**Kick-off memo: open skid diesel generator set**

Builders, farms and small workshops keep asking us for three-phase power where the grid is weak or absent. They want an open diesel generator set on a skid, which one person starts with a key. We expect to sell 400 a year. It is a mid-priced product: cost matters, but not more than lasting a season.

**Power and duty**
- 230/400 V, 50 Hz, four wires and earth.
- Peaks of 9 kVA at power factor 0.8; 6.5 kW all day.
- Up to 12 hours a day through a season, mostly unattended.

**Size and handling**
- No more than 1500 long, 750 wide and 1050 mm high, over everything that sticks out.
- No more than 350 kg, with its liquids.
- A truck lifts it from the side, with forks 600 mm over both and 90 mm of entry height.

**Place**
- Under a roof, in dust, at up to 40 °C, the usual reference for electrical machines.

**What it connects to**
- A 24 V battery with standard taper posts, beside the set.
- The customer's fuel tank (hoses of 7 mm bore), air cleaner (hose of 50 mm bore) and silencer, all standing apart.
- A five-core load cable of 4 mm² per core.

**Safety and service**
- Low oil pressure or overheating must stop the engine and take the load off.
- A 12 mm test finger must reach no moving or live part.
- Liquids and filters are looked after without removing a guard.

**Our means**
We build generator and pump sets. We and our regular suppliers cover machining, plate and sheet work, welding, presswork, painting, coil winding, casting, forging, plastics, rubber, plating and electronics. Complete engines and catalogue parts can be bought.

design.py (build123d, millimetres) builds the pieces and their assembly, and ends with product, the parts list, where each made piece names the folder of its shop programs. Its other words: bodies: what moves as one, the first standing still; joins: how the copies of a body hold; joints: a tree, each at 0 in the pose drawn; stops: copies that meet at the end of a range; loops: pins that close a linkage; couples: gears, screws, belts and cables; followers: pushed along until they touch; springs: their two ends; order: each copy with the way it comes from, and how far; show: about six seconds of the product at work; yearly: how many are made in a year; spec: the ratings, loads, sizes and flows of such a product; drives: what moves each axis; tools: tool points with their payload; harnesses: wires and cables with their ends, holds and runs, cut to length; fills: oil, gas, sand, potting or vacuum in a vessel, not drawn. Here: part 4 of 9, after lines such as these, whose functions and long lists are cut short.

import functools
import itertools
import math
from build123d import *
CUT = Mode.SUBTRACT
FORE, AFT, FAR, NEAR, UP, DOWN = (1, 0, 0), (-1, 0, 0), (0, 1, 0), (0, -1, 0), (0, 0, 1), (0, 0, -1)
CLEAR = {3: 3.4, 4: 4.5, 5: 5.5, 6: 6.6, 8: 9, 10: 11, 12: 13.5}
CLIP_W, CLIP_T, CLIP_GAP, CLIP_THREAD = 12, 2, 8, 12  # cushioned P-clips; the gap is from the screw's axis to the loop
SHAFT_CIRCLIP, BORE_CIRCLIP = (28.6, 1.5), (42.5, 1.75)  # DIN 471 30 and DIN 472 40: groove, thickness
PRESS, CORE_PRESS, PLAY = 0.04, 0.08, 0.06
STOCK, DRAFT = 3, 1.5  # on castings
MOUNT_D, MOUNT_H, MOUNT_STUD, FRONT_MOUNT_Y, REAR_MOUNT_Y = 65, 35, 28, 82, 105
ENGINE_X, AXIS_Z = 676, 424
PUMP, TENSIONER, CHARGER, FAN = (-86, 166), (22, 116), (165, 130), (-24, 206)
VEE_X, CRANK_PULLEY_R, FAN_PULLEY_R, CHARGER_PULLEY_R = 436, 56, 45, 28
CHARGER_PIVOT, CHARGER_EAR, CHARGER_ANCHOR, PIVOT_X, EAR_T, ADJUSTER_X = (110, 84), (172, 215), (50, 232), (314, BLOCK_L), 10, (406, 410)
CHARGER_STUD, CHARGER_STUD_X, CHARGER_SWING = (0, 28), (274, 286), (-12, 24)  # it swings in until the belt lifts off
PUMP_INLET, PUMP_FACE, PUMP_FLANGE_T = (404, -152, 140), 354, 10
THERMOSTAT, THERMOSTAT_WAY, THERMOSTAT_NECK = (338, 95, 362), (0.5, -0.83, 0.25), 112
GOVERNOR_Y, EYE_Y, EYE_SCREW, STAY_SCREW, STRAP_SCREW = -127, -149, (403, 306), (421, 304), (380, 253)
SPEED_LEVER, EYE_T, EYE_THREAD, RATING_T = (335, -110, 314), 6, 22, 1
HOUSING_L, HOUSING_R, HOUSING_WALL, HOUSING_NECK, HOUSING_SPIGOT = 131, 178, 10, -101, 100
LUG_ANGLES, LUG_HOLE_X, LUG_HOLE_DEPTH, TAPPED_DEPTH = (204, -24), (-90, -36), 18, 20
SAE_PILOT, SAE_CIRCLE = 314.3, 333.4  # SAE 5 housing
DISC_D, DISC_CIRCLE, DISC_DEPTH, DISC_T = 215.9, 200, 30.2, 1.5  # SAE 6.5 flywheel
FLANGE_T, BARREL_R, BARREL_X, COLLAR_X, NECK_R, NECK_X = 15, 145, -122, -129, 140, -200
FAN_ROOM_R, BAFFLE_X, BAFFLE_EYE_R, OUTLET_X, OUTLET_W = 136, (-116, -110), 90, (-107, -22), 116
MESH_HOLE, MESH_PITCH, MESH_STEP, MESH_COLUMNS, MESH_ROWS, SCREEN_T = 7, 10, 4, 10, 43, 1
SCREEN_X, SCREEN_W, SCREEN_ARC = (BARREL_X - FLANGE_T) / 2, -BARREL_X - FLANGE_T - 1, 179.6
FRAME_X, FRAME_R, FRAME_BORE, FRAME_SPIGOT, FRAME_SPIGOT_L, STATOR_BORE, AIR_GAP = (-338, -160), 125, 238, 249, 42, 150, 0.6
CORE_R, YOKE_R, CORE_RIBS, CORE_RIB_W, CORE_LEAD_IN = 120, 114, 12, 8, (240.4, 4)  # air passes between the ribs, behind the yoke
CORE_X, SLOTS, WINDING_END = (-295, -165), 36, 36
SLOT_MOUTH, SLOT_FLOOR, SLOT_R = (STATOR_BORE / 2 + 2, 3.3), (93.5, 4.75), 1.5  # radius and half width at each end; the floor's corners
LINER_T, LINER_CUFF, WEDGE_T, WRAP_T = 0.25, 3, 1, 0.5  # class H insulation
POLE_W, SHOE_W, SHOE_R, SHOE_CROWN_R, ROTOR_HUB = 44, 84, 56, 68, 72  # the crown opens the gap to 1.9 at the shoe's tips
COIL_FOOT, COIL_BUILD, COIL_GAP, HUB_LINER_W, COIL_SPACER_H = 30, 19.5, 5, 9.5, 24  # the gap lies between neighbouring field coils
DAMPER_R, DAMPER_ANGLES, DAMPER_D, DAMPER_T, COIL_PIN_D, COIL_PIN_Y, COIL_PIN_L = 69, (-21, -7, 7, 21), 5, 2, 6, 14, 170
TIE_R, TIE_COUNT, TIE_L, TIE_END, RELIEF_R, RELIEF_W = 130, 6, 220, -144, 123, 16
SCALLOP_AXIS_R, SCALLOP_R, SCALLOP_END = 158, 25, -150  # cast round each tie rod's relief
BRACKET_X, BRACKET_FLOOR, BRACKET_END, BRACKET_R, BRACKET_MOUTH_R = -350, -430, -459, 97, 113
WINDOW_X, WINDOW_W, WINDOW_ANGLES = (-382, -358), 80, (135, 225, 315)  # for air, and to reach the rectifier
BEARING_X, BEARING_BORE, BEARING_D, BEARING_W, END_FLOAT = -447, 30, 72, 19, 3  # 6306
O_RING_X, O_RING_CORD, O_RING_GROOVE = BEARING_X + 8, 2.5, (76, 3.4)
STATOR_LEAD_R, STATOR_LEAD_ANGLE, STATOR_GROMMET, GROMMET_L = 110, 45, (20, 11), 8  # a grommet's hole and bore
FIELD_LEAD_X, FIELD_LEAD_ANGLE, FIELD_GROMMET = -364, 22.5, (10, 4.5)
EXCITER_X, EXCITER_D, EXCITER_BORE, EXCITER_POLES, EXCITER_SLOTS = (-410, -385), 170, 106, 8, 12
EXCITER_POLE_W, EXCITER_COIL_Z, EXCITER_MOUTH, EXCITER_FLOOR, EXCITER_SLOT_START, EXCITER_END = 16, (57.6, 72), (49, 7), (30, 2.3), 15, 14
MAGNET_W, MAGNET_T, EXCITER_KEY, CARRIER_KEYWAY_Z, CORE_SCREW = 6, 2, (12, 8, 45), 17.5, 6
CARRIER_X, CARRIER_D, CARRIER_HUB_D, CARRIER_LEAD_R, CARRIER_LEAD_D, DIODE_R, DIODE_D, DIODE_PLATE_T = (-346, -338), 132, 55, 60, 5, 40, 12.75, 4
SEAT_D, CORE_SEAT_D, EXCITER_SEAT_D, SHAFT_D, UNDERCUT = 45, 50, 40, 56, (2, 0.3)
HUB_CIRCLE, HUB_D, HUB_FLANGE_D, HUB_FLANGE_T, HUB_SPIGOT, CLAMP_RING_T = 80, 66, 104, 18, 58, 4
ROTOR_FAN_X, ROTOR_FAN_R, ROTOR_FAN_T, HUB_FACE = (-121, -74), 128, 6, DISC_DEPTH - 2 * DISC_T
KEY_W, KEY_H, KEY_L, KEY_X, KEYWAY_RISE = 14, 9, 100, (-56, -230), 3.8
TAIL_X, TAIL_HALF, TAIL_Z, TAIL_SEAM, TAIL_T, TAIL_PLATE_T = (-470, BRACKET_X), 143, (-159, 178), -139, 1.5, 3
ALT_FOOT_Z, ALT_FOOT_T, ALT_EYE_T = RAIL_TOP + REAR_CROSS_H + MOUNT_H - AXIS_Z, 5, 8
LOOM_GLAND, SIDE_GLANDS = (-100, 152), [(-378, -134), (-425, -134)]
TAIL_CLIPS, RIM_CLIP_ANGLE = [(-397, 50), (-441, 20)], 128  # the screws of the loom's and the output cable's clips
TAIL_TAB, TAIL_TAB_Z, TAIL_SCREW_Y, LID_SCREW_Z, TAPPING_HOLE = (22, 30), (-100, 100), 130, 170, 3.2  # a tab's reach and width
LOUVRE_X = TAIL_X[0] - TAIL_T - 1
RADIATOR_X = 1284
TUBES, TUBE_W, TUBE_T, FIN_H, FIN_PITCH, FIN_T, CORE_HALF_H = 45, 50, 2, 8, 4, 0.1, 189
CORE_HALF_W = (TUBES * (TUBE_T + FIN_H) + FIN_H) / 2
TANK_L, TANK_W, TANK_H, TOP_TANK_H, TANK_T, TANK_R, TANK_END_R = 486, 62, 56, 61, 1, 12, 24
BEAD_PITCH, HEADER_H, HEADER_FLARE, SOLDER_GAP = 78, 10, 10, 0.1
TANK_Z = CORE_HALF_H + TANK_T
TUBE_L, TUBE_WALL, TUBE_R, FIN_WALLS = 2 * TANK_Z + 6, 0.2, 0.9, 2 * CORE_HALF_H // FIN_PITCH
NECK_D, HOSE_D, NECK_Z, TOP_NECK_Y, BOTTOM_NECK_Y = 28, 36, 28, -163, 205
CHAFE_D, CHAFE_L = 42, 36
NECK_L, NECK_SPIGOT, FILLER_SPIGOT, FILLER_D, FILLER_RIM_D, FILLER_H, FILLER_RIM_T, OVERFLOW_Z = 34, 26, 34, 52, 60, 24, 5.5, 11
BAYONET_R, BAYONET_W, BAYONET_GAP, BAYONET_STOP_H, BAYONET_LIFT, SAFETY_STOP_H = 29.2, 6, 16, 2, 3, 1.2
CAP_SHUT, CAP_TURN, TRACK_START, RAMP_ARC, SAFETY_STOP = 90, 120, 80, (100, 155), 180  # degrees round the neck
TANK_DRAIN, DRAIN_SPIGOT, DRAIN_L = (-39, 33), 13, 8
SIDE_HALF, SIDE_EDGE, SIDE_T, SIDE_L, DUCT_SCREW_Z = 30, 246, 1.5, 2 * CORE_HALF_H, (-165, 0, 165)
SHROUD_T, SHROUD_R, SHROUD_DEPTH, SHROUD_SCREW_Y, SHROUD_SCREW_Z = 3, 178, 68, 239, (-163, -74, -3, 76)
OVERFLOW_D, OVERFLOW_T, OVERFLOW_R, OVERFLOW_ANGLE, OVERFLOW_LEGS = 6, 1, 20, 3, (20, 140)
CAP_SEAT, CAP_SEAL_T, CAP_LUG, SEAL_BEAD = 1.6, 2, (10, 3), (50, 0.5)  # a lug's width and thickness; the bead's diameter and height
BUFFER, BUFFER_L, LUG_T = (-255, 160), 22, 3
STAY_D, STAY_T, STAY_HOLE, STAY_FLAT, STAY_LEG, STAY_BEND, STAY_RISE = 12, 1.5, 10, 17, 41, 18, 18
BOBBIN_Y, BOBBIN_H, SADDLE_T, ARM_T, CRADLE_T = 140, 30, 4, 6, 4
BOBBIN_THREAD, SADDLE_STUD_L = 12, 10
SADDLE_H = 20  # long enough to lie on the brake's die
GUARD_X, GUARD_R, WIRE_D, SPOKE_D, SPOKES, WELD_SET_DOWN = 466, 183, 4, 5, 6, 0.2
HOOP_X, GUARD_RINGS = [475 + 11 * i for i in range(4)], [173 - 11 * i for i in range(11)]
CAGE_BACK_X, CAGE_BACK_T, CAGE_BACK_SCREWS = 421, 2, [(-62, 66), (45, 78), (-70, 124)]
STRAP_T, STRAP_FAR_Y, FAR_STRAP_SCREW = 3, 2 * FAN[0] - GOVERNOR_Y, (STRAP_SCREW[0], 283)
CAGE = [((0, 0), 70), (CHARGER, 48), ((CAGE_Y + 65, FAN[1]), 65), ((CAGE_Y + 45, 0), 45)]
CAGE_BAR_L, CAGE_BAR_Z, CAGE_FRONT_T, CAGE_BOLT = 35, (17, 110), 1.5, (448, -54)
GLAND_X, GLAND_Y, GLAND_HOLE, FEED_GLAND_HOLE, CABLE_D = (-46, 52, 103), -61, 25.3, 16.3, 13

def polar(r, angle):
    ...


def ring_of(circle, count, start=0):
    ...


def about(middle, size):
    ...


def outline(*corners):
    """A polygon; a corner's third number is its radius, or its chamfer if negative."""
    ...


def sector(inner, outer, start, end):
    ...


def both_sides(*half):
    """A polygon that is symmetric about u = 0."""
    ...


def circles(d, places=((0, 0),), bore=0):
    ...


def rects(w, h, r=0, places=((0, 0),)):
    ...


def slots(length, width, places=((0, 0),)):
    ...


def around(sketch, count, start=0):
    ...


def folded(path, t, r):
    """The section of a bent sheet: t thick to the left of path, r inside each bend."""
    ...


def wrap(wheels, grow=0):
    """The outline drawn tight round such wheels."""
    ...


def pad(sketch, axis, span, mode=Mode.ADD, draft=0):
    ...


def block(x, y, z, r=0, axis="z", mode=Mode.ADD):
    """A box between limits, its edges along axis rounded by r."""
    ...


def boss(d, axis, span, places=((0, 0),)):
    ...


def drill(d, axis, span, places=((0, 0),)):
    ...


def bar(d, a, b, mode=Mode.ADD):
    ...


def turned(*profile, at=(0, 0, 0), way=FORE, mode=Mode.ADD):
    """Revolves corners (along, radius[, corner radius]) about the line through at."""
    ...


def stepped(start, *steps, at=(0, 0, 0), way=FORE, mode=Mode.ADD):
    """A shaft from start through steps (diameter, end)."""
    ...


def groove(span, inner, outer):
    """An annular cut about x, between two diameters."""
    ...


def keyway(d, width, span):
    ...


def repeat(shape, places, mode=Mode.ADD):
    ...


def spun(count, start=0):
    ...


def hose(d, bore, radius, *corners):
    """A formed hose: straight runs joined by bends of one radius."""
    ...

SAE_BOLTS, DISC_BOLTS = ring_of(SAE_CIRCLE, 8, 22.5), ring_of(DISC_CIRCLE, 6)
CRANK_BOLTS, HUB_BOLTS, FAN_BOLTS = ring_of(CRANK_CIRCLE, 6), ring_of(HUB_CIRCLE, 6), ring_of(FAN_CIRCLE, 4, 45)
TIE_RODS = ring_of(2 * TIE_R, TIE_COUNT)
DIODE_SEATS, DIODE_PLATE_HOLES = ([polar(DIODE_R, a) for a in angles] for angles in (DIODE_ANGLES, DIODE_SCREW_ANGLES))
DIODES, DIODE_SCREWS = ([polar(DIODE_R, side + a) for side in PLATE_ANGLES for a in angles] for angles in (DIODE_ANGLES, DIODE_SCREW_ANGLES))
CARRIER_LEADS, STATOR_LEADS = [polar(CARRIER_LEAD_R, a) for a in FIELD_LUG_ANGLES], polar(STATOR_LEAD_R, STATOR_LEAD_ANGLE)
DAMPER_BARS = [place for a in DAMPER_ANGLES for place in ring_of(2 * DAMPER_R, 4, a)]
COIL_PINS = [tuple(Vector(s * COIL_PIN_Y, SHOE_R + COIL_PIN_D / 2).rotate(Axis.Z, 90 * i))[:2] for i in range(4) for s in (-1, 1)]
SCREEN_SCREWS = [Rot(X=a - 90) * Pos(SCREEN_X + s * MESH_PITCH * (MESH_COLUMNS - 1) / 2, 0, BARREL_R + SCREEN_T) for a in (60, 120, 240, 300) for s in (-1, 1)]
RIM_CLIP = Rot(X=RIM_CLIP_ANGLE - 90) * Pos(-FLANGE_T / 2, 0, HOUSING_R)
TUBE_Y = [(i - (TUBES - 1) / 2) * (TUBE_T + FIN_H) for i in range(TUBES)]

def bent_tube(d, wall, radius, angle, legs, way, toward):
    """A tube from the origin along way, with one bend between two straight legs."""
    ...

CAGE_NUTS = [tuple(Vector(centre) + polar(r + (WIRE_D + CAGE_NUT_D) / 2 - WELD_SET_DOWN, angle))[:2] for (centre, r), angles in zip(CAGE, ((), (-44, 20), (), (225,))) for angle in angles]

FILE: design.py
def make_belt_guard_front():
    """Shuts the cage where the fan guard does not cover it; one spoke passes through a slot."""
    with BuildPart() as p:
        pad(wrap(CAGE, WIRE_D / 2) + circles(18, CAGE_NUTS) - circles(2 * GUARD_R - WIRE_D, [FAN]), "x", (0, CAGE_FRONT_T))
        pad(Pos(*FAN) * around(slots(40, SPOKE_D + 3, [(GUARD_RINGS[0], 0)]), SPOKES), "x", (0, CAGE_FRONT_T), CUT)
        drill(CLEAR[6], "x", (0, CAGE_FRONT_T), CAGE_NUTS)
    return p.part


def make_belt_guard_tab():
    """The origin is at its bolt."""
    with BuildPart() as p:
        pad(wrap([((0, 0), 9), ((4, CAGE_BAR_Z[0] - CAGE_BOLT[1]), 7)]), "y", (0, STRAP_T))
        drill(CLEAR[6], "y", (0, STRAP_T))
    return p.part


def make_belt_guard_back():
    """Shuts the cage toward the engine; a notch lets the charger's shaft swing in."""
    slack = Vector(CHARGER_PIVOT) + (Vector(CHARGER) - Vector(CHARGER_PIVOT)).rotate(Axis.Z, CHARGER_SWING[1])
    with BuildPart() as p:
        pad(wrap(CAGE, WIRE_D / 2), "x", (0, CAGE_BACK_T))
        pad(wrap([(CHARGER, CHARGER_PULLEY_R + 5), ((slack.X, slack.Y), 15)]), "x", (0, CAGE_BACK_T), CUT)
        for d, places in ((60, [(0, 0), FAN]), (CLEAR[6], CAGE_BACK_SCREWS)):
            drill(d, "x", (0, CAGE_BACK_T), places)
    return p.part


STAY_FOOT = Vector(STAY_SCREW[0], EYE_Y - EYE_T, STAY_SCREW[1])
STAY_HEAD = Vector(RADIATOR_X - ENGINE_X - SIDE_HALF - LUG_T - BUFFER_L, FAN[0] + BUFFER[0], FAN[1] + BUFFER[1])


def stay_end(hole, way, face):
    """A place on the tube's axis at one end: z runs into the tube, and x toward the face that the flat lies on."""
    return Plane(origin=hole - STAY_FOOT - Vector(way) * STAY_HOLE - Vector(face) * STAY_D / 2, x_dir=face, z_dir=way)


STAY_ENDS = [stay_end(STAY_FOOT, Vector(FORE).rotate(Axis.Y, -STAY_RISE), FAR), stay_end(STAY_HEAD, Vector(FAR).rotate(Axis.X, -STAY_RISE), FORE)]
STAY_CORNERS = [end.offset(STAY_LEG).origin for end in STAY_ENDS]


def make_stay():
    """A tube with two bends, its ends pressed flat to one side; the origin is under the engine's screw."""
    wide, round_again = math.pi * (STAY_D - STAY_T) / 2 + STAY_T, STAY_FLAT + 1.2 * STAY_D
    flat, slit = (Pos(STAY_D / 2 - STAY_T, 0) * Rot(Z=90) * slots(*size) for size in ((wide, 2 * STAY_T), (wide - 2 * STAY_T, 0.1)))
    start, finish = (end.offset(round_again).origin for end in STAY_ENDS)
    with BuildPart() as palm:
        pad(flat, "z", (0, STAY_FLAT))
        loft([Plane.XY.offset(STAY_FLAT) * flat, Plane.XY.offset(round_again) * circles(STAY_D)])
        loft([Plane.XY.offset(STAY_FLAT) * slit, Plane.XY.offset(round_again) * circles(STAY_D - 2 * STAY_T)], mode=CUT)
        drill(CLEAR[6], "x", (0, STAY_D), [(0, STAY_HOLE)])
    with BuildPart() as p:
        hose(STAY_D, STAY_D - 2 * STAY_T, STAY_BEND, start, *STAY_CORNERS, finish)
        repeat(palm.part, [end.location for end in STAY_ENDS])
    return p.part


# Radiator

def make_core_tube():
    with BuildPart() as p:
        pad(rects(TUBE_W, TUBE_T, TUBE_R), "z", about(0, TUBE_L))
        pad(rects(TUBE_W - 2 * TUBE_WALL, TUBE_T - 2 * TUBE_WALL, TUBE_R - TUBE_WALL), "z", about(0, TUBE_L), CUT)
    return p.part


def make_core_fin():
    """A copper strip folded to and fro between two tubes."""
    one, other = [], []
    for i in range(FIN_WALLS):
        z, s = (i - (FIN_WALLS - 1) / 2) * FIN_PITCH, (-1) ** i
        first, last = FIN_T * (i > 0), FIN_T * (i < FIN_WALLS - 1)
        low = [(-s * (FIN_H / 2 - first), z - FIN_T / 2), (s * FIN_H / 2, z - FIN_T / 2)]
        high = [(-s * FIN_H / 2, z + FIN_T / 2), (s * (FIN_H / 2 - last), z + FIN_T / 2)]
        one += low if s > 0 else high
        other += high if s > 0 else low
    with BuildPart() as p:
        pad(outline(*one, *reversed(other)), "x", about(0, TUBE_W))
    return p.part


def header_form(inset):
    """The header's outside, or its inside at a wall's inset."""
    gutter = 3.5 - inset * math.tan(math.radians(45 - HEADER_FLARE / 2))  # for the solder, round the tank's foot
    with BuildPart() as p:
        pad(rects(TANK_W + 2 * gutter, TANK_L + 2 * gutter, TANK_R + gutter), "z", (inset, HEADER_H), draft=-HEADER_FLARE)
        fillet(p.edges().group_by(Axis.Z)[0], 3 - inset)
    return p.part


def make_header():
    with BuildPart() as p:
        add(header_form(0))
        add(header_form(TANK_T), mode=CUT)
        pad(slots(TUBE_W + SOLDER_GAP, TUBE_T + SOLDER_GAP, [(0, y) for y in TUBE_Y]), "z", (0, TANK_T), CUT)
    return p.part


TOP_TANK, BOTTOM_TANK = (TOP_TANK_H, (-1, 0, 1, 2), TOP_TANK_H - 6), (TANK_H, (-2, -1, 0, 1, 2), TANK_H - SADDLE_H)


def tank_form(inset, high, beads, bead_top):
    """A drawn tank's outside, or its inside at a wall's inset, with upright stiffening beads."""
    with BuildPart() as bead:
        turned((0, 0), (0, 7 - inset), (bead_top - inset, 7 - inset, 6 - inset), (bead_top - inset, 0), way=UP)
    with BuildPart() as p:
        pad(both_sides((TANK_L / 2 - inset, 0), (TANK_L / 2 - inset, high - inset, TANK_END_R - inset)), "x", about(0, TANK_W - 2 * inset))
        fillet(p.faces().filter_by(Axis.X).edges().filter_by_position(Axis.Z, 1, high), TANK_R - inset)
        repeat(bead.part, [Pos(s * (TANK_W / 2 - 5.8), i * BEAD_PITCH, 0) for i in beads for s in (-1, 1)])
    return p.part


def make_top_tank():
    with BuildPart() as p:
        add(tank_form(0, *TOP_TANK))
        add(tank_form(TANK_T, *TOP_TANK), mode=CUT)
        drill(NECK_SPIGOT + SOLDER_GAP, "x", (-TANK_W, 0), [(TOP_NECK_Y, NECK_Z)])
        drill(FILLER_SPIGOT + SOLDER_GAP, "z", (TOP_TANK_H - TANK_T, TOP_TANK_H))
    return p.part

def make_bottom_tank():
    """Drawn crown upward, like the top tank."""
    with BuildPart() as p:
        add(tank_form(0, *BOTTOM_TANK))
        add(tank_form(TANK_T, *BOTTOM_TANK), mode=CUT)
        drill(NECK_SPIGOT + SOLDER_GAP, "x", (-TANK_W, 0), [(-BOTTOM_NECK_Y, NECK_Z)])
        drill(DRAIN_SPIGOT + SOLDER_GAP, "x", (-TANK_W, 0), [TANK_DRAIN])
    return p.part


def make_hose_neck():
    """For a hose of 28 bore, with a bead that keeps it on."""
    r, bore = NECK_D / 2, NECK_SPIGOT / 2 - 1.5
    with BuildPart() as p:
        turned((-3, bore), (-3, NECK_SPIGOT / 2, -0.3), (0, NECK_SPIGOT / 2), (0, r + 1.5), (5, r + 1.5), (5, r), (NECK_L - 6, r), (NECK_L - 5.2, r + 0.8),
               (NECK_L - 3.5, r + 0.8), (NECK_L, r - 0.8), (NECK_L, bore, -0.3), way=UP)
    return p.part


def make_drain_boss():
    with BuildPart() as p:
        turned((-4, 4), (-4, DRAIN_SPIGOT / 2, -0.3), (0, DRAIN_SPIGOT / 2), (0, 9), (DRAIN_L, 9, -0.5), (DRAIN_L, 4), way=UP)
    return p.part


def bayonet_track(start, end):
    with BuildSketch() as s:
        SlotArc(Edge.make_circle(BAYONET_R, start_angle=start, end_angle=end), BAYONET_W)
    return around(s.sketch, 2)


def make_filler_neck():
    """A seat for the cap's valve, a bead for its seal, and a bayonet rim. Two ramps draw the cap down to its end stops.
    Turned back, it rises and vents while its lugs rest behind the safety stops; it must be pressed down to pass these and reach the gaps."""
    r, rim, track = FILLER_D / 2, FILLER_RIM_D / 2, FILLER_H - FILLER_RIM_T
    under, vent, top, bead, (start, end) = track - BAYONET_STOP_H, track + BAYONET_LIFT, FILLER_H - SEAL_BEAD[1], SEAL_BEAD[0] / 2, RAMP_ARC
    lead, run_out = 360 * BAYONET_LIFT / (end - start), 5
    with BuildPart() as ramp:
        section = Plane.XZ * rects(BAYONET_W, 2 * BAYONET_LIFT, places=[((r + rim) / 2, BAYONET_LIFT)])
        sweep(section, Edge.make_helix(lead, lead * (end - start + 2 * run_out) / 360, BAYONET_R), is_frenet=True)
        split(bisect_by=Plane.XY.offset(BAYONET_LIFT + 1), keep=Keep.BOTTOM)
    with BuildPart() as p:
        turned((-3, 15), (-3, FILLER_SPIGOT / 2, -0.3), (0, FILLER_SPIGOT / 2), (0, 19), (2, 19), (2, r, -0.5), (under, r), (under, rim + 1.5), (top, rim + 1.5),
               (top, bead + SEAL_BEAD[1]), (FILLER_H, bead), (FILLER_H, r - 3, -0.5), (5, r - 3), (5, 15, -0.3), way=UP)
        pad(bayonet_track(TRACK_START, SAFETY_STOP) & around(sector(r - 1, 2 * rim, start, CAP_SHUT + CAP_TURN), 2), "z", (under, vent), CUT)
        pad(around(sector(*about(BAYONET_R, BAYONET_W), end, CAP_SHUT + CAP_TURN), 2), "z", (under, vent - SAFETY_STOP_H), CUT)
        repeat(ramp.part, [Pos(0, 0, track - lead * run_out / 360) * Rot(Z=start - run_out + a) for a in (0, 180)])
        pad(bayonet_track(TRACK_START, CAP_SHUT + CAP_TURN), "z", (under, track), CUT)
        pad(around(slots(BAYONET_GAP, BAYONET_W, [(0, BAYONET_R)]), 2, CAP_TURN), "z", (under, FILLER_H), CUT)
        pad(circles(FILLER_RIM_D), "z", about(0, 3 * FILLER_H), Mode.INTERSECT)
        drill(OVERFLOW_D + SOLDER_GAP, "y", (0, rim), [(0, OVERFLOW_Z)])
    return p.part


def make_radiator_cap():
    """The origin is on the neck's rim."""
    with BuildPart() as p:
        turned((-6, 0), (-6, 33), (9, 33, 3), (12, 0), way=UP)
        pad(wrap([((0, -44), 10), ((0, 0), 32), ((0, 44), 10), ((0, 0), 32)]), "z", (-2, 8))
        drill(61, "z", (-6, CAP_SEAT))
        pad(rects(CAP_LUG[0], 2, places=ring_of(63, 2, CAP_SHUT)), "z", (-FILLER_RIM_T - CAP_LUG[1], -2))
        pad(rects(CAP_LUG[0], 5, places=ring_of(58, 2, CAP_SHUT)), "z", (-FILLER_RIM_T - CAP_LUG[1], -FILLER_RIM_T))
        stepped(-19, (36, -16), (14, CAP_SEAT), way=UP)  # pressure valve; its spring follows the seat for 1.5
    return p.part


def make_overflow_pipe():
    return bent_tube(OVERFLOW_D, OVERFLOW_T, OVERFLOW_R, OVERFLOW_ANGLE, OVERFLOW_LEGS, FAR, DOWN)


def side_plate(side):
    edge, web = SIDE_EDGE, CORE_HALF_W
    path = [(-SIDE_HALF, edge), (-SIDE_HALF, web), (SIDE_HALF, web), (SIDE_HALF, edge)]
    with BuildPart() as p:
        pad(folded([(side * x, side * y) for x, y in path], SIDE_T, SIDE_T), "z", about(0, SIDE_L))
        drill(CLEAR[6], "x", (-SIDE_HALF, 0), [(side * SHROUD_SCREW_Y, z) for z in SHROUD_SCREW_Z])
        drill(CLEAR[5], "x", (0, SIDE_HALF), [(side * SHROUD_SCREW_Y, z) for z in DUCT_SCREW_Z])
    return p.part


def make_near_side_plate():
    return side_plate(-1)


def make_far_side_plate():
    return side_plate(1)


def make_saddle():
    half = TANK_W / 2 + SADDLE_T
    with BuildPart() as p:
        pad(folded([(-half, SADDLE_H), (-half, -SADDLE_T), (half, -SADDLE_T), (half, SADDLE_H)], SADDLE_T, TANK_R), "y", (-80, 50))
    return p.part


def make_bobbin():
    with BuildPart() as p:
        turned((0, 0), (0, 20), (3, 20), (BOBBIN_H / 2, 17, 20), (BOBBIN_H - 3, 20), (BOBBIN_H, 20), (BOBBIN_H, 0), way=UP)
        for span in ((0, BOBBIN_THREAD), (BOBBIN_H - BOBBIN_THREAD, BOBBIN_H)):
            drill(8, "z", span)
    return p.part


def make_stay_ear():
    """The origin is at the buffer's stud."""
    with BuildPart() as p:
        pad(outline((-15, -16, 12), (24, -16, 6), (24, 24), (-15, 24, 12)), "x", (-LUG_T, 0))
        drill(CLEAR[6], "x", (-LUG_T, 0))
    return p.part


def make_buffer():
    with BuildPart() as p:
        stepped(-12, (6, 0), (30, BUFFER_L), (6, BUFFER_L + 12), way=UP)
    return p.part


SHROUD_ROWS = [(0, 460, 372, 16), (-16, 455, 370, 22), (-22, 449, 369, 29), (-30, 430, 366, 50), (-52, 350, 350, 174)]  # x, wide, high, corner
SHROUD_SLANTS = [0, 19, 32, 40, 49]  # the wall's mean angle to the axis at each row
SHROUD_SCREWS, DUCT_SCREWS = ([(s * SHROUD_SCREW_Y, z) for s in (-1, 1) for z in levels] for levels in (SHROUD_SCREW_Z, DUCT_SCREW_Z))
SHROUD_CHEEK = [((0, 216), 10), ((-21, 204), 20), ((-42, 176), 12)]  # raised on both sides: its section, and its slanted ends
SHROUD_CHEEK_ENDS = [((30, -126), 10), ((30, 102), 10), ((-80, 88), 10), ((-80, -112), 10)]


def shroud_form(inset, depth=SHROUD_DEPTH):
    """The shroud's outside, or its inside at a wall's inset; x = 0 on the side plates."""
    with BuildPart() as cheeks:
        pad(wrap([((x, s * y), r) for s in (1, -1) for (x, y), r in SHROUD_CHEEK[::s]], -inset), "z", about(0, SHROUD_ROWS[1][2]))
        pad(wrap(SHROUD_CHEEK_ENDS, -inset), "y", about(0, 2 * SIDE_EDGE), Mode.INTERSECT)
        fillet([edge for face in cheeks.faces() if abs(face.normal_at().Z) > 0.9 for edge in face.edges()], 7 - inset)
        split(bisect_by=Plane.YZ.offset(-8), keep=Keep.BOTTOM)
    with BuildPart() as p:
        walls = [polar(1.07 * inset, slant) for slant in SHROUD_SLANTS]
        loft([Plane.YZ.offset(x + along) * rects(w - 2 * across, h - 2 * across, r - across) for (x, w, h, r), (across, along) in zip(SHROUD_ROWS, walls)], ruled=True)
        add(cheeks.part)
        pad(circles(2 * (SHROUD_R - inset)), "x", (-40, -depth), draft=3)
        pad(circles(36 + 2 * inset, [(s * (SHROUD_SCREW_Y + 4), z) for z in (SHROUD_SCREW_Z[0] + 12, SHROUD_SCREW_Z[2]) for s in (-1, 1)]), "x", (0, -45), CUT, draft=-12)
    return p.part


def shroud_flange():
    with BuildSketch() as s:
        add(rects(*SHROUD_ROWS[0][1:]))
        add(both_sides((SIDE_EDGE, -SHROUD_ROWS[0][2] / 2, 6), (SIDE_EDGE, BUFFER[1] - 18, 6)))
        fillet(s.vertices().filter_by_position(Axis.Y, BUFFER[1] - 18, BUFFER[1] - 18).sort_by(lambda v: abs(v.X))[:2], 8)
    return s.sketch


def make_shroud():
    with BuildPart() as p:
        add(shroud_form(0))
        pad(shroud_flange(), "x", (-SHROUD_T, 0))
        add(shroud_form(SHROUD_T), mode=CUT)
        drill(CLEAR[6], "x", (-SHROUD_T, 0), SHROUD_SCREWS)
    return p.part


HOSE_X = RADIATOR_X - ENGINE_X - TANK_W / 2 - 5
TOP_HOSE_ENDS = Vector(THERMOSTAT) + Vector(THERMOSTAT_WAY).normalized() * (THERMOSTAT_NECK - 30), (HOSE_X, FAN[0] + TOP_NECK_Y, FAN[1] + TANK_Z + NECK_Z)
TOP_HOSE_BENDS = TOP_HOSE_ENDS[0] + Vector(THERMOSTAT_WAY) * 50, Vector(455, -80, 400), Vector(500, *TOP_HOSE_ENDS[1][1:])
BOTTOM_HOSE_ENDS = Vector(PUMP_INLET) - Vector(0, 0, 2), (HOSE_X, FAN[0] + BOTTOM_NECK_Y, FAN[1] - TANK_Z - NECK_Z)


def make_top_hose():
    start, end = TOP_HOSE_ENDS
    with BuildPart() as p:
        hose(HOSE_D, NECK_D, 55, start, *TOP_HOSE_BENDS, end)
    return p.part


def make_chafe_sleeve():
    """Stretched over the top hose where it crosses the timing cover."""
    with BuildPart() as p:
        pad(circles(CHAFE_D, bore=HOSE_D - 0.5), "z", about(0, CHAFE_L))
    return p.part


def make_sleeve_tie():
    with BuildPart() as p:
        boss(CHAFE_D + 2.6, "z", about(0, 4.8))
        block(about(0, 6), (0, CHAFE_D / 2 + 5), about(0, 8), 1, "y")
        drill(CHAFE_D, "z", about(0, 8))
    return p.part


def make_bottom_hose():
    start, end = BOTTOM_HOSE_ENDS
    with BuildPart() as p:
        hose(HOSE_D, NECK_D, 36, start, start - Vector(0, 0, 44), (505, start.Y, -53), (506, 70, -54), (506, *end[1:]), end)
    return p.part


# Alternator

ADAPTER_CAST = [(4 + STOCK, 0), (4 + STOCK, HOUSING_R + STOCK + 0.7), (-FLANGE_T - STOCK, HOUSING_R + STOCK), (-FLANGE_T - STOCK, BARREL_R + 9, 6),
                (COLLAR_X, BARREL_R + 6.5, 3), (COLLAR_X, NECK_R, 7), (NECK_X - STOCK, NECK_R - 2, 10), (NECK_X - STOCK, 0)]
ADAPTER_HOLLOW = [(4 + STOCK, FAN_ROOM_R), (BAFFLE_X[1], FAN_ROOM_R, 2.5), (BAFFLE_X[1], BAFFLE_EYE_R, 2), (BAFFLE_X[0], BAFFLE_EYE_R, 3), (BAFFLE_X[0], FRAME_BORE / 2, 8),
                  (NECK_X - STOCK, FRAME_BORE / 2)]
SOCKET_R = FRAME_SPIGOT / 2 + 0.05
ADAPTER_TURNING = [
    [(9, 130), (4, 130), (4, SAE_PILOT / 2 - 0.85), (3.2, SAE_PILOT / 2 - 0.05), (0, SAE_PILOT / 2 - 0.05), (0, HOUSING_R), (1 - FLANGE_T, HOUSING_R), (-FLANGE_T, HOUSING_R - 1),
     (-FLANGE_T, BARREL_R), (COLLAR_X - 1, BARREL_R), (COLLAR_X - 1, 190), (9, 190)],
    [(NECK_X - STOCK - 1, 100), (NECK_X - STOCK - 1, 142), (NECK_X, 142), (NECK_X, SOCKET_R + 1), (NECK_X + 2, SOCKET_R), (FRAME_X[1], SOCKET_R), (FRAME_X[1], 100)],
]  # SAE 5 spigot, flange and the screens' seat; the stator frame's socket


def adapter_outside():
    with BuildPart() as scallop:
        turned((NECK_X - 10, 0), (NECK_X - 10, SCALLOP_R + 2), (SCALLOP_END, SCALLOP_R, SCALLOP_R - 1), (SCALLOP_END, 0), at=(0, SCALLOP_AXIS_R, 0))
    with BuildPart() as p:
        turned(*ADAPTER_CAST)
        repeat(scallop.part, spun(TIE_COUNT), CUT)
    return p.part


def adapter_room():
    """The cored inside with its six air outlets."""
    with BuildPart() as window:
        block(OUTLET_X, about(0, OUTLET_W), (110, BARREL_R + 12), 8)
    with BuildPart() as p:
        turned((4 + STOCK, 0), *ADAPTER_HOLLOW, (NECK_X - STOCK, 0))
        repeat(window.part, spun(6))
    return p.part


def make_adapter():
    """The drive-end casting: SAE 5 flange and spigot, the fan's baffle, a socket for the stator frame, and six air outlets through which the disc screws are reached."""
    with BuildPart() as hole:
        boss(5, "z", (-CLIP_THREAD, 0))
    with BuildPart() as p:
        add(adapter_outside())
        add(adapter_room(), mode=CUT)
        for cut in ADAPTER_TURNING:
            turned(*cut, mode=CUT)
        repeat(hole.part, [*SCREEN_SCREWS, RIM_CLIP], CUT)
        pad(around(slots(2 * RELIEF_W, RELIEF_W, [(RELIEF_R + RELIEF_W / 2, 0)]), TIE_COUNT), "x", (NECK_X, FRAME_X[1]), CUT)
        drill(8, "x", (FRAME_X[1], FRAME_X[1] + TAPPED_DEPTH), TIE_RODS)
        drill(CLEAR[10], "x", (-FLANGE_T, 0), SAE_BOLTS)
    return p.part


def make_screen():
    """Half of the perforated band, its crown upward."""
    with BuildPart() as row:
        pad(rects(MESH_HOLE, MESH_HOLE, places=[(SCREEN_X + (i - (MESH_COLUMNS - 1) / 2) * MESH_PITCH, 0) for i in range(MESH_COLUMNS)]), "z", about(BARREL_R, 6))
    with BuildPart() as p:
        pad(sector(BARREL_R, BARREL_R + SCREEN_T, *about(90, SCREEN_ARC)), "x", about(SCREEN_X, SCREEN_W))
        repeat(row.part, [Rot(X=(i - (MESH_ROWS - 1) / 2) * MESH_STEP) for i in range(MESH_ROWS)], CUT)
    return p.part


def make_stator_frame():
    """Bored and faced once foot and eye are welded on. The core is pressed in from the front, against a shoulder, and locked by a set screw."""
    (back, front), (lead_d, lead_l) = FRAME_X, CORE_LEAD_IN
    with BuildPart() as p:
        stepped(back, (2 * FRAME_R, front - FRAME_SPIGOT_L), (FRAME_SPIGOT, front))
        stepped(back, (FRAME_BORE, CORE_X[0]), (2 * CORE_R, front - lead_l), (lead_d, front), mode=CUT)
        drill(CORE_SCREW, "z", (-FRAME_R - 1, 0), [(sum(CORE_X) / 2, 0)])
    return p.part


def make_alternator_foot():
    """A channel whose webs are cut to the frame; the origin is on the axis above it."""
    half, t = 35, ALT_FOOT_T
    with BuildPart() as p:
        pad(folded([(-half, -88), (-half, ALT_FOOT_Z), (half, ALT_FOOT_Z), (half, -88)], t, 6), "y", about(0, 2 * REAR_MOUNT_Y + 50))
        pad(both_sides((REAR_MOUNT_Y + 25, ALT_FOOT_Z), (REAR_MOUNT_Y + 25, ALT_FOOT_Z + 28), (96, -88)), "x", about(0, 2 * half), Mode.INTERSECT)
        drill(2 * FRAME_R, "x", about(0, 2 * half))
        drill(18, "x", about(0, 2 * half), TIE_RODS)
        drill(CLEAR[10], "z", (ALT_FOOT_Z, ALT_FOOT_Z + t), [(0, -REAR_MOUNT_Y), (0, REAR_MOUNT_Y)])
    return p.part


def make_alternator_eye():
    with BuildPart() as p:
        pad(both_sides((26, FRAME_R - 6), (18, FRAME_R + 42, 17)), "x", about(0, ALT_EYE_T))
        drill(2 * FRAME_R, "x", about(0, ALT_EYE_T))
        drill(22, "x", about(0, ALT_EYE_T), [(0, FRAME_R + 22)])
    return p.part


SLOT_WALL = [(r, s * half) for s in (-1, 1) for r, half in (SLOT_MOUTH, SLOT_FLOOR)[::-s]]
EXCITER_WALL = [(r, -s * half) for s in (-1, 1) for r, half in (EXCITER_MOUTH, EXCITER_FLOOR)[::-s]]
WEDGE_W, EXCITER_WEDGE_W = (2 * half - 0.1 for _, half in (SLOT_MOUTH, EXCITER_MOUTH))
WEDGE_AT, EXCITER_WEDGE_AT = (SLOT_MOUTH[0] - WEDGE_T / 2, 0), (EXCITER_MOUTH[0] + WEDGE_T / 2 + PLAY, 0)


def cuffed(span):
    """Slot insulation stands out of its core at both ends."""
    return span[0] - LINER_CUFF, span[1] + LINER_CUFF


def slot_section(wall):
    first, *floor, last = wall
    return outline(first, *[(*corner, SLOT_R) for corner in floor], last)


def liner_section(wall):
    return folded(wall, LINER_T, SLOT_R - LINER_T)


def core_ribs():
    return around(rects(20, CORE_RIB_W, places=[(YOKE_R, 0)]), CORE_RIBS)


def make_stator_core():
    # The stack is skewed by one slot against the slots' ripple, and drawn straight
    slot = slot_section(SLOT_WALL) + rects(WEDGE_T, 2 * SLOT_MOUTH[1], places=[WEDGE_AT]) + rects(5, 2.6, places=[(STATOR_BORE / 2, 0)])
    with BuildPart() as p:
        pad(circles(2 * YOKE_R, bore=STATOR_BORE) - around(slot, SLOTS), "x", CORE_X)
        pad(core_ribs() & circles(2 * CORE_R + CORE_PRESS), "x", CORE_X)
    return p.part


def make_slot_liner():
    with BuildPart() as p:
        pad(liner_section(SLOT_WALL), "x", cuffed(CORE_X))
    return p.part


def make_slot_wedge():
    """Slid in under the teeth's tips, it shuts a wound slot."""
    with BuildPart() as p:
        pad(rects(WEDGE_T, WEDGE_W), "x", cuffed(CORE_X))
    return p.part


def winding(bars, span, inner, outer, end):
    """Conductors in their slots, joined by a head at each end."""
    with BuildPart() as p:
        for x, s in zip(span, (-1, 1)):
            turned((x + s * 4, inner), (x + s * 4, outer), (x + s * end, outer, end / 4), (x + s * end, inner, end / 4))
        pad(bars, "x", (span[0] - 4, span[1] + 4))
    return p.part


def make_stator_winding():
    return winding(around(slot_section(SLOT_WALL) - liner_section(SLOT_WALL), SLOTS), CORE_X, SLOT_MOUTH[0] + 0.2, YOKE_R - 8, WINDING_END)


BRACKET_TURNING = {
    "back": [(BRACKET_X - 9, BRACKET_R), (BRACKET_X, BRACKET_R), (BRACKET_X, NECK_R + 8)],
    "flange": [(FRAME_X[0] + 5, 104), (FRAME_X[0] + 5, FRAME_BORE / 2 - 0.05, -1), (FRAME_X[0], FRAME_BORE / 2 - 0.05), (FRAME_X[0], NECK_R, -1), (BRACKET_X - 1, NECK_R)],
    "exciter seat": [(EXCITER_X[1] + 8, EXCITER_D / 2 + 1.5), (EXCITER_X[1], EXCITER_D / 2), (EXCITER_X[0], EXCITER_D / 2), (EXCITER_X[0], 76)],
    "bearing seat": [(BEARING_X + BEARING_W + 2, BEARING_D / 2 + 2), (BEARING_X + BEARING_W, BEARING_D / 2 + 0.01), (BEARING_X - END_FLOAT, BEARING_D / 2 + 0.01), (BEARING_X - END_FLOAT, 20)],
}
BRACKET_HOLLOW = [(FRAME_X[0] + 5 + STOCK, BRACKET_MOUTH_R + 0.5), (FRAME_X[0] - 4, BRACKET_MOUTH_R, 3), (FRAME_X[0] - 4, 89.5, 4), (EXCITER_X[1] + 8, 88, 5), (EXCITER_X[1] + 2, 82.5), (BRACKET_FLOOR, 81, 3),
                  (BRACKET_FLOOR, 47, 3), (BEARING_X + BEARING_W + 1, 44, 3), (BEARING_X + BEARING_W + 1, 33), (BEARING_X + 1, 32, 3), (BEARING_X + 1, 24), (BRACKET_END + 6, 23, 3)]


def bracket_casting():
    front, face, back = BRACKET_HOLLOW[0][0], FRAME_X[0] + STOCK, BRACKET_X - STOCK
    with BuildPart() as p:
        turned((front, FRAME_BORE / 2 + STOCK), (face, FRAME_BORE / 2 + STOCK + 1, 3), (face, NECK_R + STOCK + 0.5), (back, NECK_R + STOCK), (back, BRACKET_R - 0.5, 4),
               (BRACKET_FLOOR - 8, 94, 8), (BRACKET_FLOOR - 8, 47, 4), (BRACKET_END, 46, 4), (BRACKET_END, 0), (BRACKET_HOLLOW[-1][0], 0), *reversed(BRACKET_HOLLOW))
        pad(circles(28, ring_of(126, 8, 22.5)), "x", (BRACKET_FLOOR - 9, BRACKET_FLOOR + 1), CUT, draft=3)  # air inlets
    return p.part


def bracket_windows():
    with BuildPart() as window:
        block(WINDOW_X, about(0, WINDOW_W), (65, BRACKET_R + 2), 6)
    with BuildPart() as p:
        repeat(window.part, [Rot(X=a - 90) for a in WINDOW_ANGLES])
    return p.part


def make_rear_bracket():
    """Carries the exciter's field; the 6306 bearing floats in it, kept from creeping by an O-ring."""
    cuts = BRACKET_TURNING
    with BuildPart() as p:
        add(bracket_casting())
        add(bracket_windows(), mode=CUT)
        turned(*cuts["back"], (BRACKET_X - 9, NECK_R + 8), mode=CUT)
        turned(*cuts["flange"], (BRACKET_X - 1, 150), (FRAME_X[0] + 10, 150), (FRAME_X[0] + 10, 104), mode=CUT)
        for seat in (cuts["exciter seat"], cuts["bearing seat"]):
            turned((seat[0][0], 0), *seat, (seat[-1][0], 0), mode=CUT)
        groove(about(O_RING_X, O_RING_GROOVE[1]), BEARING_D - 2, O_RING_GROOVE[0])
        bar(FIELD_GROMMET[0], *[(FIELD_LEAD_X, *polar(r, FIELD_LEAD_ANGLE)) for r in (76, BRACKET_R + 2)], CUT)
        drill(STATOR_GROMMET[0], "x", (BRACKET_X, BRACKET_HOLLOW[0][0]), [STATOR_LEADS])
        drill(CLEAR[8], "x", (BRACKET_X, FRAME_X[0]), TIE_RODS)
        drill(CORE_SCREW, "z", (-BRACKET_R, 0), [(sum(EXCITER_X) / 2, 0)])
    return p.part


def make_exciter_stator():
    r, half = EXCITER_BORE / 2, EXCITER_POLE_W / 2
    pole = outline((r - 4, -15), (r + 4, -15), (r + 4, -half), (r + 24, -half), (r + 24, half), (r + 4, half), (r + 4, 15), (r - 4, 15))
    with BuildPart() as p:
        pad(circles(EXCITER_D + CORE_PRESS, bore=EXCITER_D - 20) + around(pole, EXCITER_POLES) - circles(EXCITER_BORE), "x", EXCITER_X)
        pad(rects(EXCITER_BORE + 2 * MAGNET_T, MAGNET_W + 0.2), "x", EXCITER_X, CUT)
    return p.part


def make_magnet():
    """One in each of two poles, poled as their coils are: from rest they raise enough voltage for the regulator to take over."""
    with BuildPart() as p:
        block(EXCITER_X, (0, MAGNET_T), about(0, MAGNET_W))
    return p.part


MAIN_POLE, EXCITER_POLE = (CORE_X[1] - CORE_X[0] + 2 * DAMPER_T + 0.2, POLE_W + 0.2, 2), (EXCITER_X[1] - EXCITER_X[0] + 2, EXCITER_POLE_W + 0.2, 1)


def round_pole(pole, inner, outer):
    """A band round a pole (length, width, corner), between two builds."""
    inside, outside = (rects(pole[0] + 2 * build, pole[1] + 2 * build, pole[2] + build) for build in (inner, outer))
    return outside - inside


def make_exciter_pole_wrap():
    with BuildPart() as p:
        pad(round_pole(EXCITER_POLE, 0, WRAP_T), "z", (EXCITER_COIL_Z[0] - WRAP_T, EXCITER_COIL_Z[1] + 2))
    return p.part


def make_exciter_coil():
    with BuildPart() as p:
        pad(round_pole(EXCITER_POLE, WRAP_T, 9), "z", EXCITER_COIL_Z)
    return p.part


SHAFT_X = (BEARING_X - 4, HUB_FACE - 2)
SHAFT_SEATS = [(BEARING_BORE + 0.01, SHAFT_X[0], BEARING_X + BEARING_W), (EXCITER_SEAT_D + PRESS, EXCITER_X[0] - 2, CARRIER_X[1]),
               (CORE_SEAT_D + PRESS, CORE_X[0] - 2, CORE_X[1]), (SEAT_D + PRESS, SHAFT_X[1], ROTOR_FAN_X[0])]  # diameter, lead-in, shoulder
SHAFT_UNDERCUTS = [(sorted((shoulder, shoulder + math.copysign(UNDERCUT[0], start - shoulder))), d - 2 * UNDERCUT[1]) for d, start, shoulder in SHAFT_SEATS]
SHAFT_KEYS = [(KEY_X[0], SEAT_D, (KEY_W, KEY_H, KEY_L)), (KEY_X[1], CORE_SEAT_D, (KEY_W, KEY_H, KEY_L)), (EXCITER_X[1], EXCITER_SEAT_D, EXCITER_KEY)]  # x, seat, size
SHAFT_GROOVE = (BEARING_X - SHAFT_CIRCLIP[1] - 0.1, BEARING_X), SHAFT_CIRCLIP[0]


def make_rotor_shaft():
    steps = [[(start, d / 2, -1), (shoulder, d / 2), (shoulder, collar / 2, -0.5)] for (d, start, shoulder), collar in zip(SHAFT_SEATS, (37, 46, SHAFT_D, SHAFT_D))]
    with BuildPart() as p:
        turned((SHAFT_X[0], 0), *steps[0], (SHAFT_SEATS[1][1], 37 / 2), *steps[1], (SHAFT_SEATS[2][1], 46 / 2), *steps[2], *reversed(steps[3]), (SHAFT_X[1], 0))
        for span, d in (*SHAFT_UNDERCUTS, SHAFT_GROOVE):
            groove(span, d, d + 2)
        for x, d, (wide, high, long) in SHAFT_KEYS:
            pad(slots(long, wide, [(x, 0)]), "z", about(d / 2 - 1, high), CUT)
    return p.part


def rotor_outline(pole_w):
    crown = circles(2 * SHOE_CROWN_R, [(0, STATOR_BORE / 2 - AIR_GAP - SHOE_CROWN_R)])
    pole = both_sides((pole_w / 2, 0), (pole_w / 2, SHOE_R), (SHOE_W / 2, SHOE_R), (SHOE_W / 2, STATOR_BORE / 2)) & crown
    return around(pole, 4) + Rot(Z=45) * rects(ROTOR_HUB, ROTOR_HUB)


def make_rotor_core():
    with BuildPart() as p:
        pad(rotor_outline(POLE_W) - circles(CORE_SEAT_D) - circles(DAMPER_D + 0.2, DAMPER_BARS) - circles(COIL_PIN_D + 0.1, COIL_PINS), "x", CORE_X)
        keyway(CORE_SEAT_D, KEY_W, CORE_X)
    return p.part


def make_damper_plate():
    """Joins the damper bars at each end of the rotor."""
    with BuildPart() as p:
        pad(rotor_outline(POLE_W - 4) & circles(STATOR_BORE - 2, bore=SHAFT_D + 4), "x", (0, DAMPER_T))
        drill(DAMPER_D + 0.2, "x", (0, DAMPER_T), DAMPER_BARS)
        drill(COIL_PIN_D + 0.4, "x", (0, DAMPER_T), COIL_PINS)
    return p.part


DAMPER_L = CORE_X[1] - CORE_X[0] + 2 * DAMPER_T + 4


def make_damper_bar():
    with BuildPart() as p:
        boss(DAMPER_D, "x", about(0, DAMPER_L))
    return p.part


def make_coil_pin():
    """Stands out of the pole shoe, and holds the field coil's ends against their pull."""
    with BuildPart() as p:
        boss(COIL_PIN_D, "x", about(0, COIL_PIN_L))
    return p.part


def make_pole_wrap():
    with BuildPart() as p:
        pad(round_pole(MAIN_POLE, 0, WRAP_T), "z", (COIL_FOOT, SHOE_R - WRAP_T))
    return p.part


def make_pole_collar():
    """Two of these lie between a coil and its pole's shoe and pins."""
    with BuildPart() as p:
        pad(round_pole(MAIN_POLE, 0, (SHOE_W - POLE_W) / 2 + 1), "z", (SHOE_R - WRAP_T, SHOE_R))
        split(bisect_by=Plane.YZ)
    return p.part


def make_field_coil():
    """Its outer layers are shorter, so that it keeps the same gap to its neighbours all the way out."""
    bevel = MAIN_POLE[1] / 2 + COIL_BUILD - COIL_FOOT + COIL_GAP / math.sqrt(2)
    with BuildPart() as p:
        pad(round_pole(MAIN_POLE, WRAP_T, COIL_BUILD), "z", (COIL_FOOT, SHOE_R - WRAP_T))
        chamfer(p.faces().sort_by(Axis.Z)[0].outer_wire().edges(), bevel)
    return p.part


def make_hub_liner():
    """Covers the rotor's hub between two poles."""
    with BuildPart() as p:
        block(CORE_X, about(0, HUB_LINER_W), (0, WRAP_T))
    return p.part


def make_coil_spacer():
    """Slid in between two field coils, it parts and braces them."""
    with BuildPart() as p:
        pad(rects(COIL_GAP, COIL_SPACER_H), "x", CORE_X)
    return p.part


def exciter_slots(slot):
    return around(slot, EXCITER_SLOTS, EXCITER_SLOT_START)


def make_exciter_liner():
    with BuildPart() as p:
        pad(liner_section(EXCITER_WALL), "x", cuffed(EXCITER_X))
    return p.part


def make_exciter_wedge():
    with BuildPart() as p:
        pad(rects(WEDGE_T, EXCITER_WEDGE_W), "x", cuffed(EXCITER_X))
    return p.part


def make_exciter_rotor():
    slot = slot_section(EXCITER_WALL) + rects(WEDGE_T + 2 * PLAY, 2 * EXCITER_MOUTH[1], places=[EXCITER_WEDGE_AT]) + rects(8, 2.6, places=[(EXCITER_BORE / 2, 0)])
    with BuildPart() as p:
        pad(circles(EXCITER_BORE - 1, bore=EXCITER_SEAT_D) - exciter_slots(slot), "x", EXCITER_X)
        keyway(EXCITER_SEAT_D, EXCITER_KEY[0], EXCITER_X)
    return p.part


def make_exciter_winding():
    return winding(exciter_slots(slot_section(EXCITER_WALL) - liner_section(EXCITER_WALL)), EXCITER_X, EXCITER_FLOOR[0], EXCITER_MOUTH[0], EXCITER_END)


def make_diode_carrier():
    """Keyed, and shut in between the shaft's shoulder and the exciter's armature; its diodes face the rear bracket's windows."""
    with BuildPart() as p:
        stepped(EXCITER_X[1], (CARRIER_HUB_D, CARRIER_X[0]), (CARRIER_D, CARRIER_X[1]))
        drill(EXCITER_SEAT_D - PRESS, "x", (EXCITER_X[1], CARRIER_X[1]))
        pad(Pos(0, CARRIER_KEYWAY_Z) * Rot(Z=90) * slots(2 * EXCITER_KEY[0], EXCITER_KEY[0]), "x", (EXCITER_X[1], CARRIER_X[1]), CUT)
        drill(CLEAR[4], "x", CARRIER_X, DIODE_SCREWS)
        drill(CARRIER_LEAD_D, "x", CARRIER_X, CARRIER_LEADS)
    return p.part


def make_diode_plate():
    """One pole of the rotating rectifier, and the heat sink of its three diodes. Its screws run through it, and their nuts clamp the lugs metal to metal."""
    with BuildPart() as p:
        pad(sector(DIODE_R - 10, DIODE_R + 10, -70, 70), "x", (0, DIODE_PLATE_T))
        fillet(p.edges().filter_by(Axis.X), 2)
        drill(DIODE_D - 0.05, "x", (0, DIODE_PLATE_T), DIODE_SEATS)
        drill(4, "x", (0, DIODE_PLATE_T), DIODE_PLATE_HOLES)
    return p.part


def make_diode():
    with BuildPart() as p:
        turned((0, 0), (0, DIODE_D / 2, -0.4), (DIODE_PLATE_T, DIODE_D / 2), (DIODE_PLATE_T, 5), (8, 5, 2), (8, 0.7), (18, 0.7), (18, 0), way=UP)
    return p.part


def make_varistor():
    with BuildPart() as p:
        turned((0, 0), (0, 8, 1), (5, 8, 2), (5, 0), way=UP)
    return p.part


def rotor_fan_casting():
    back, front, disc = ROTOR_FAN_X[0] - STOCK, ROTOR_FAN_X[1] + STOCK, ROTOR_FAN_X[1] - ROTOR_FAN_T
    with BuildPart() as blade:
        pad(rects(52, 6.5, 2.5, [(99, 0)]), "x", (disc, ROTOR_FAN_X[0] + 14), draft=DRAFT)
    with BuildPart() as p:
        turned((back, 0), (back, 35), (disc, 37, 6), (disc, ROTOR_FAN_R + STOCK), (front, ROTOR_FAN_R + STOCK + 0.3), (front, 0))
        repeat(blade.part, spun(11))
        fillet(p.edges().filter_by_position(Axis.X, disc, disc).filter_by(lambda edge: 70 < math.hypot(*tuple(edge @ 0.5)[1:]) < ROTOR_FAN_R), 2)
    return p.part


ROTOR_FAN_GRIP = (ROTOR_FAN_X[0] + 13, 33)  # the hub's turned end: x, radius


def make_rotor_fan():
    (back, front), (step, hub) = ROTOR_FAN_X, ROTOR_FAN_GRIP
    with BuildPart() as p:
        add(rotor_fan_casting())
        turned((back, SEAT_D / 2, -1), (back, hub, -1), (step, hub), (step, ROTOR_FAN_R), (front, ROTOR_FAN_R, -0.5), (front, SEAT_D / 2, -1), mode=Mode.INTERSECT)
        keyway(SEAT_D, KEY_W, ROTOR_FAN_X)
    return p.part


HUB_X = (ROTOR_FAN_X[1], DISC_DEPTH + CLAMP_RING_T)

def make_coupling_hub():
    (back, front), flange, spigot = HUB_X, HUB_FACE - HUB_FLANGE_T, (HUB_SPIGOT - PLAY) / 2
    with BuildPart() as p:
        turned((back, SEAT_D / 2, -1), (back, HUB_D / 2, -1), (flange, HUB_D / 2, 1.5), (flange, HUB_FLANGE_D / 2, -1), (HUB_FACE, HUB_FLANGE_D / 2, 2),
               (HUB_FACE, spigot), (front, spigot, -1), (front, SEAT_D / 2, -0.5))
        groove((HUB_FACE, HUB_FACE + 1), 2 * (spigot - UNDERCUT[1]), HUB_SPIGOT + 1)
        keyway(SEAT_D, KEY_W, HUB_X)
        drill(10, "x", (flange, HUB_FACE), HUB_BOLTS)
    return p.part


def make_clamp_ring():
    """Spreads the hub bolts' grip over the discs."""
    with BuildPart() as p:
        pad(circles(HUB_FLANGE_D - 2, bore=HUB_SPIGOT + 1), "x", (0, CLAMP_RING_T))
        drill(CLEAR[10], "x", (0, CLAMP_RING_T), HUB_BOLTS)
    return p.part


def make_coupling_disc():
    with BuildPart() as p:
        pad(circles(DISC_D - 0.1, bore=HUB_SPIGOT), "x", (0, DISC_T))
        drill(8.5, "x", (0, DISC_T), DISC_BOLTS)
        drill(10.5, "x", (0, DISC_T), HUB_BOLTS)
    return p.part


def tail_tabs(side):
    """Two tabs, bent inward from a wall's rear edge between reliefs, take the louvre panel's screws."""
    (reach, wide), face, root = TAIL_TAB, LOUVRE_X + TAIL_T, TAIL_X[0] + 4
    path = [(root + 1, side * TAIL_HALF), (face, side * TAIL_HALF), (face, side * (TAIL_HALF - reach))]
    for z in TAIL_TAB_Z:
        block((face, root), about(side * TAIL_HALF, 4 * TAIL_T), about(z, wide + 4), mode=CUT)
        pad(folded(path[::side], TAIL_T, TAIL_T), "z", about(z, wide))
        drill(TAPPING_HOLE, "x", (face, root), [(side * TAIL_SCREW_Y, z)])


def make_tail_box():
    low, high = TAIL_Z
    with BuildPart() as p:
        pad(folded([(-TAIL_HALF, high), (-TAIL_HALF, low), (TAIL_HALF, low), (TAIL_HALF, TAIL_SEAM)], TAIL_T, 2), "x", TAIL_X)
        tail_tabs(-1)
        drill(GLAND_HOLE, "y", (-TAIL_HALF, 0), SIDE_GLANDS)
        drill(CLEAR[5], "y", (-TAIL_HALF, 0), TAIL_CLIPS)
    return p.part
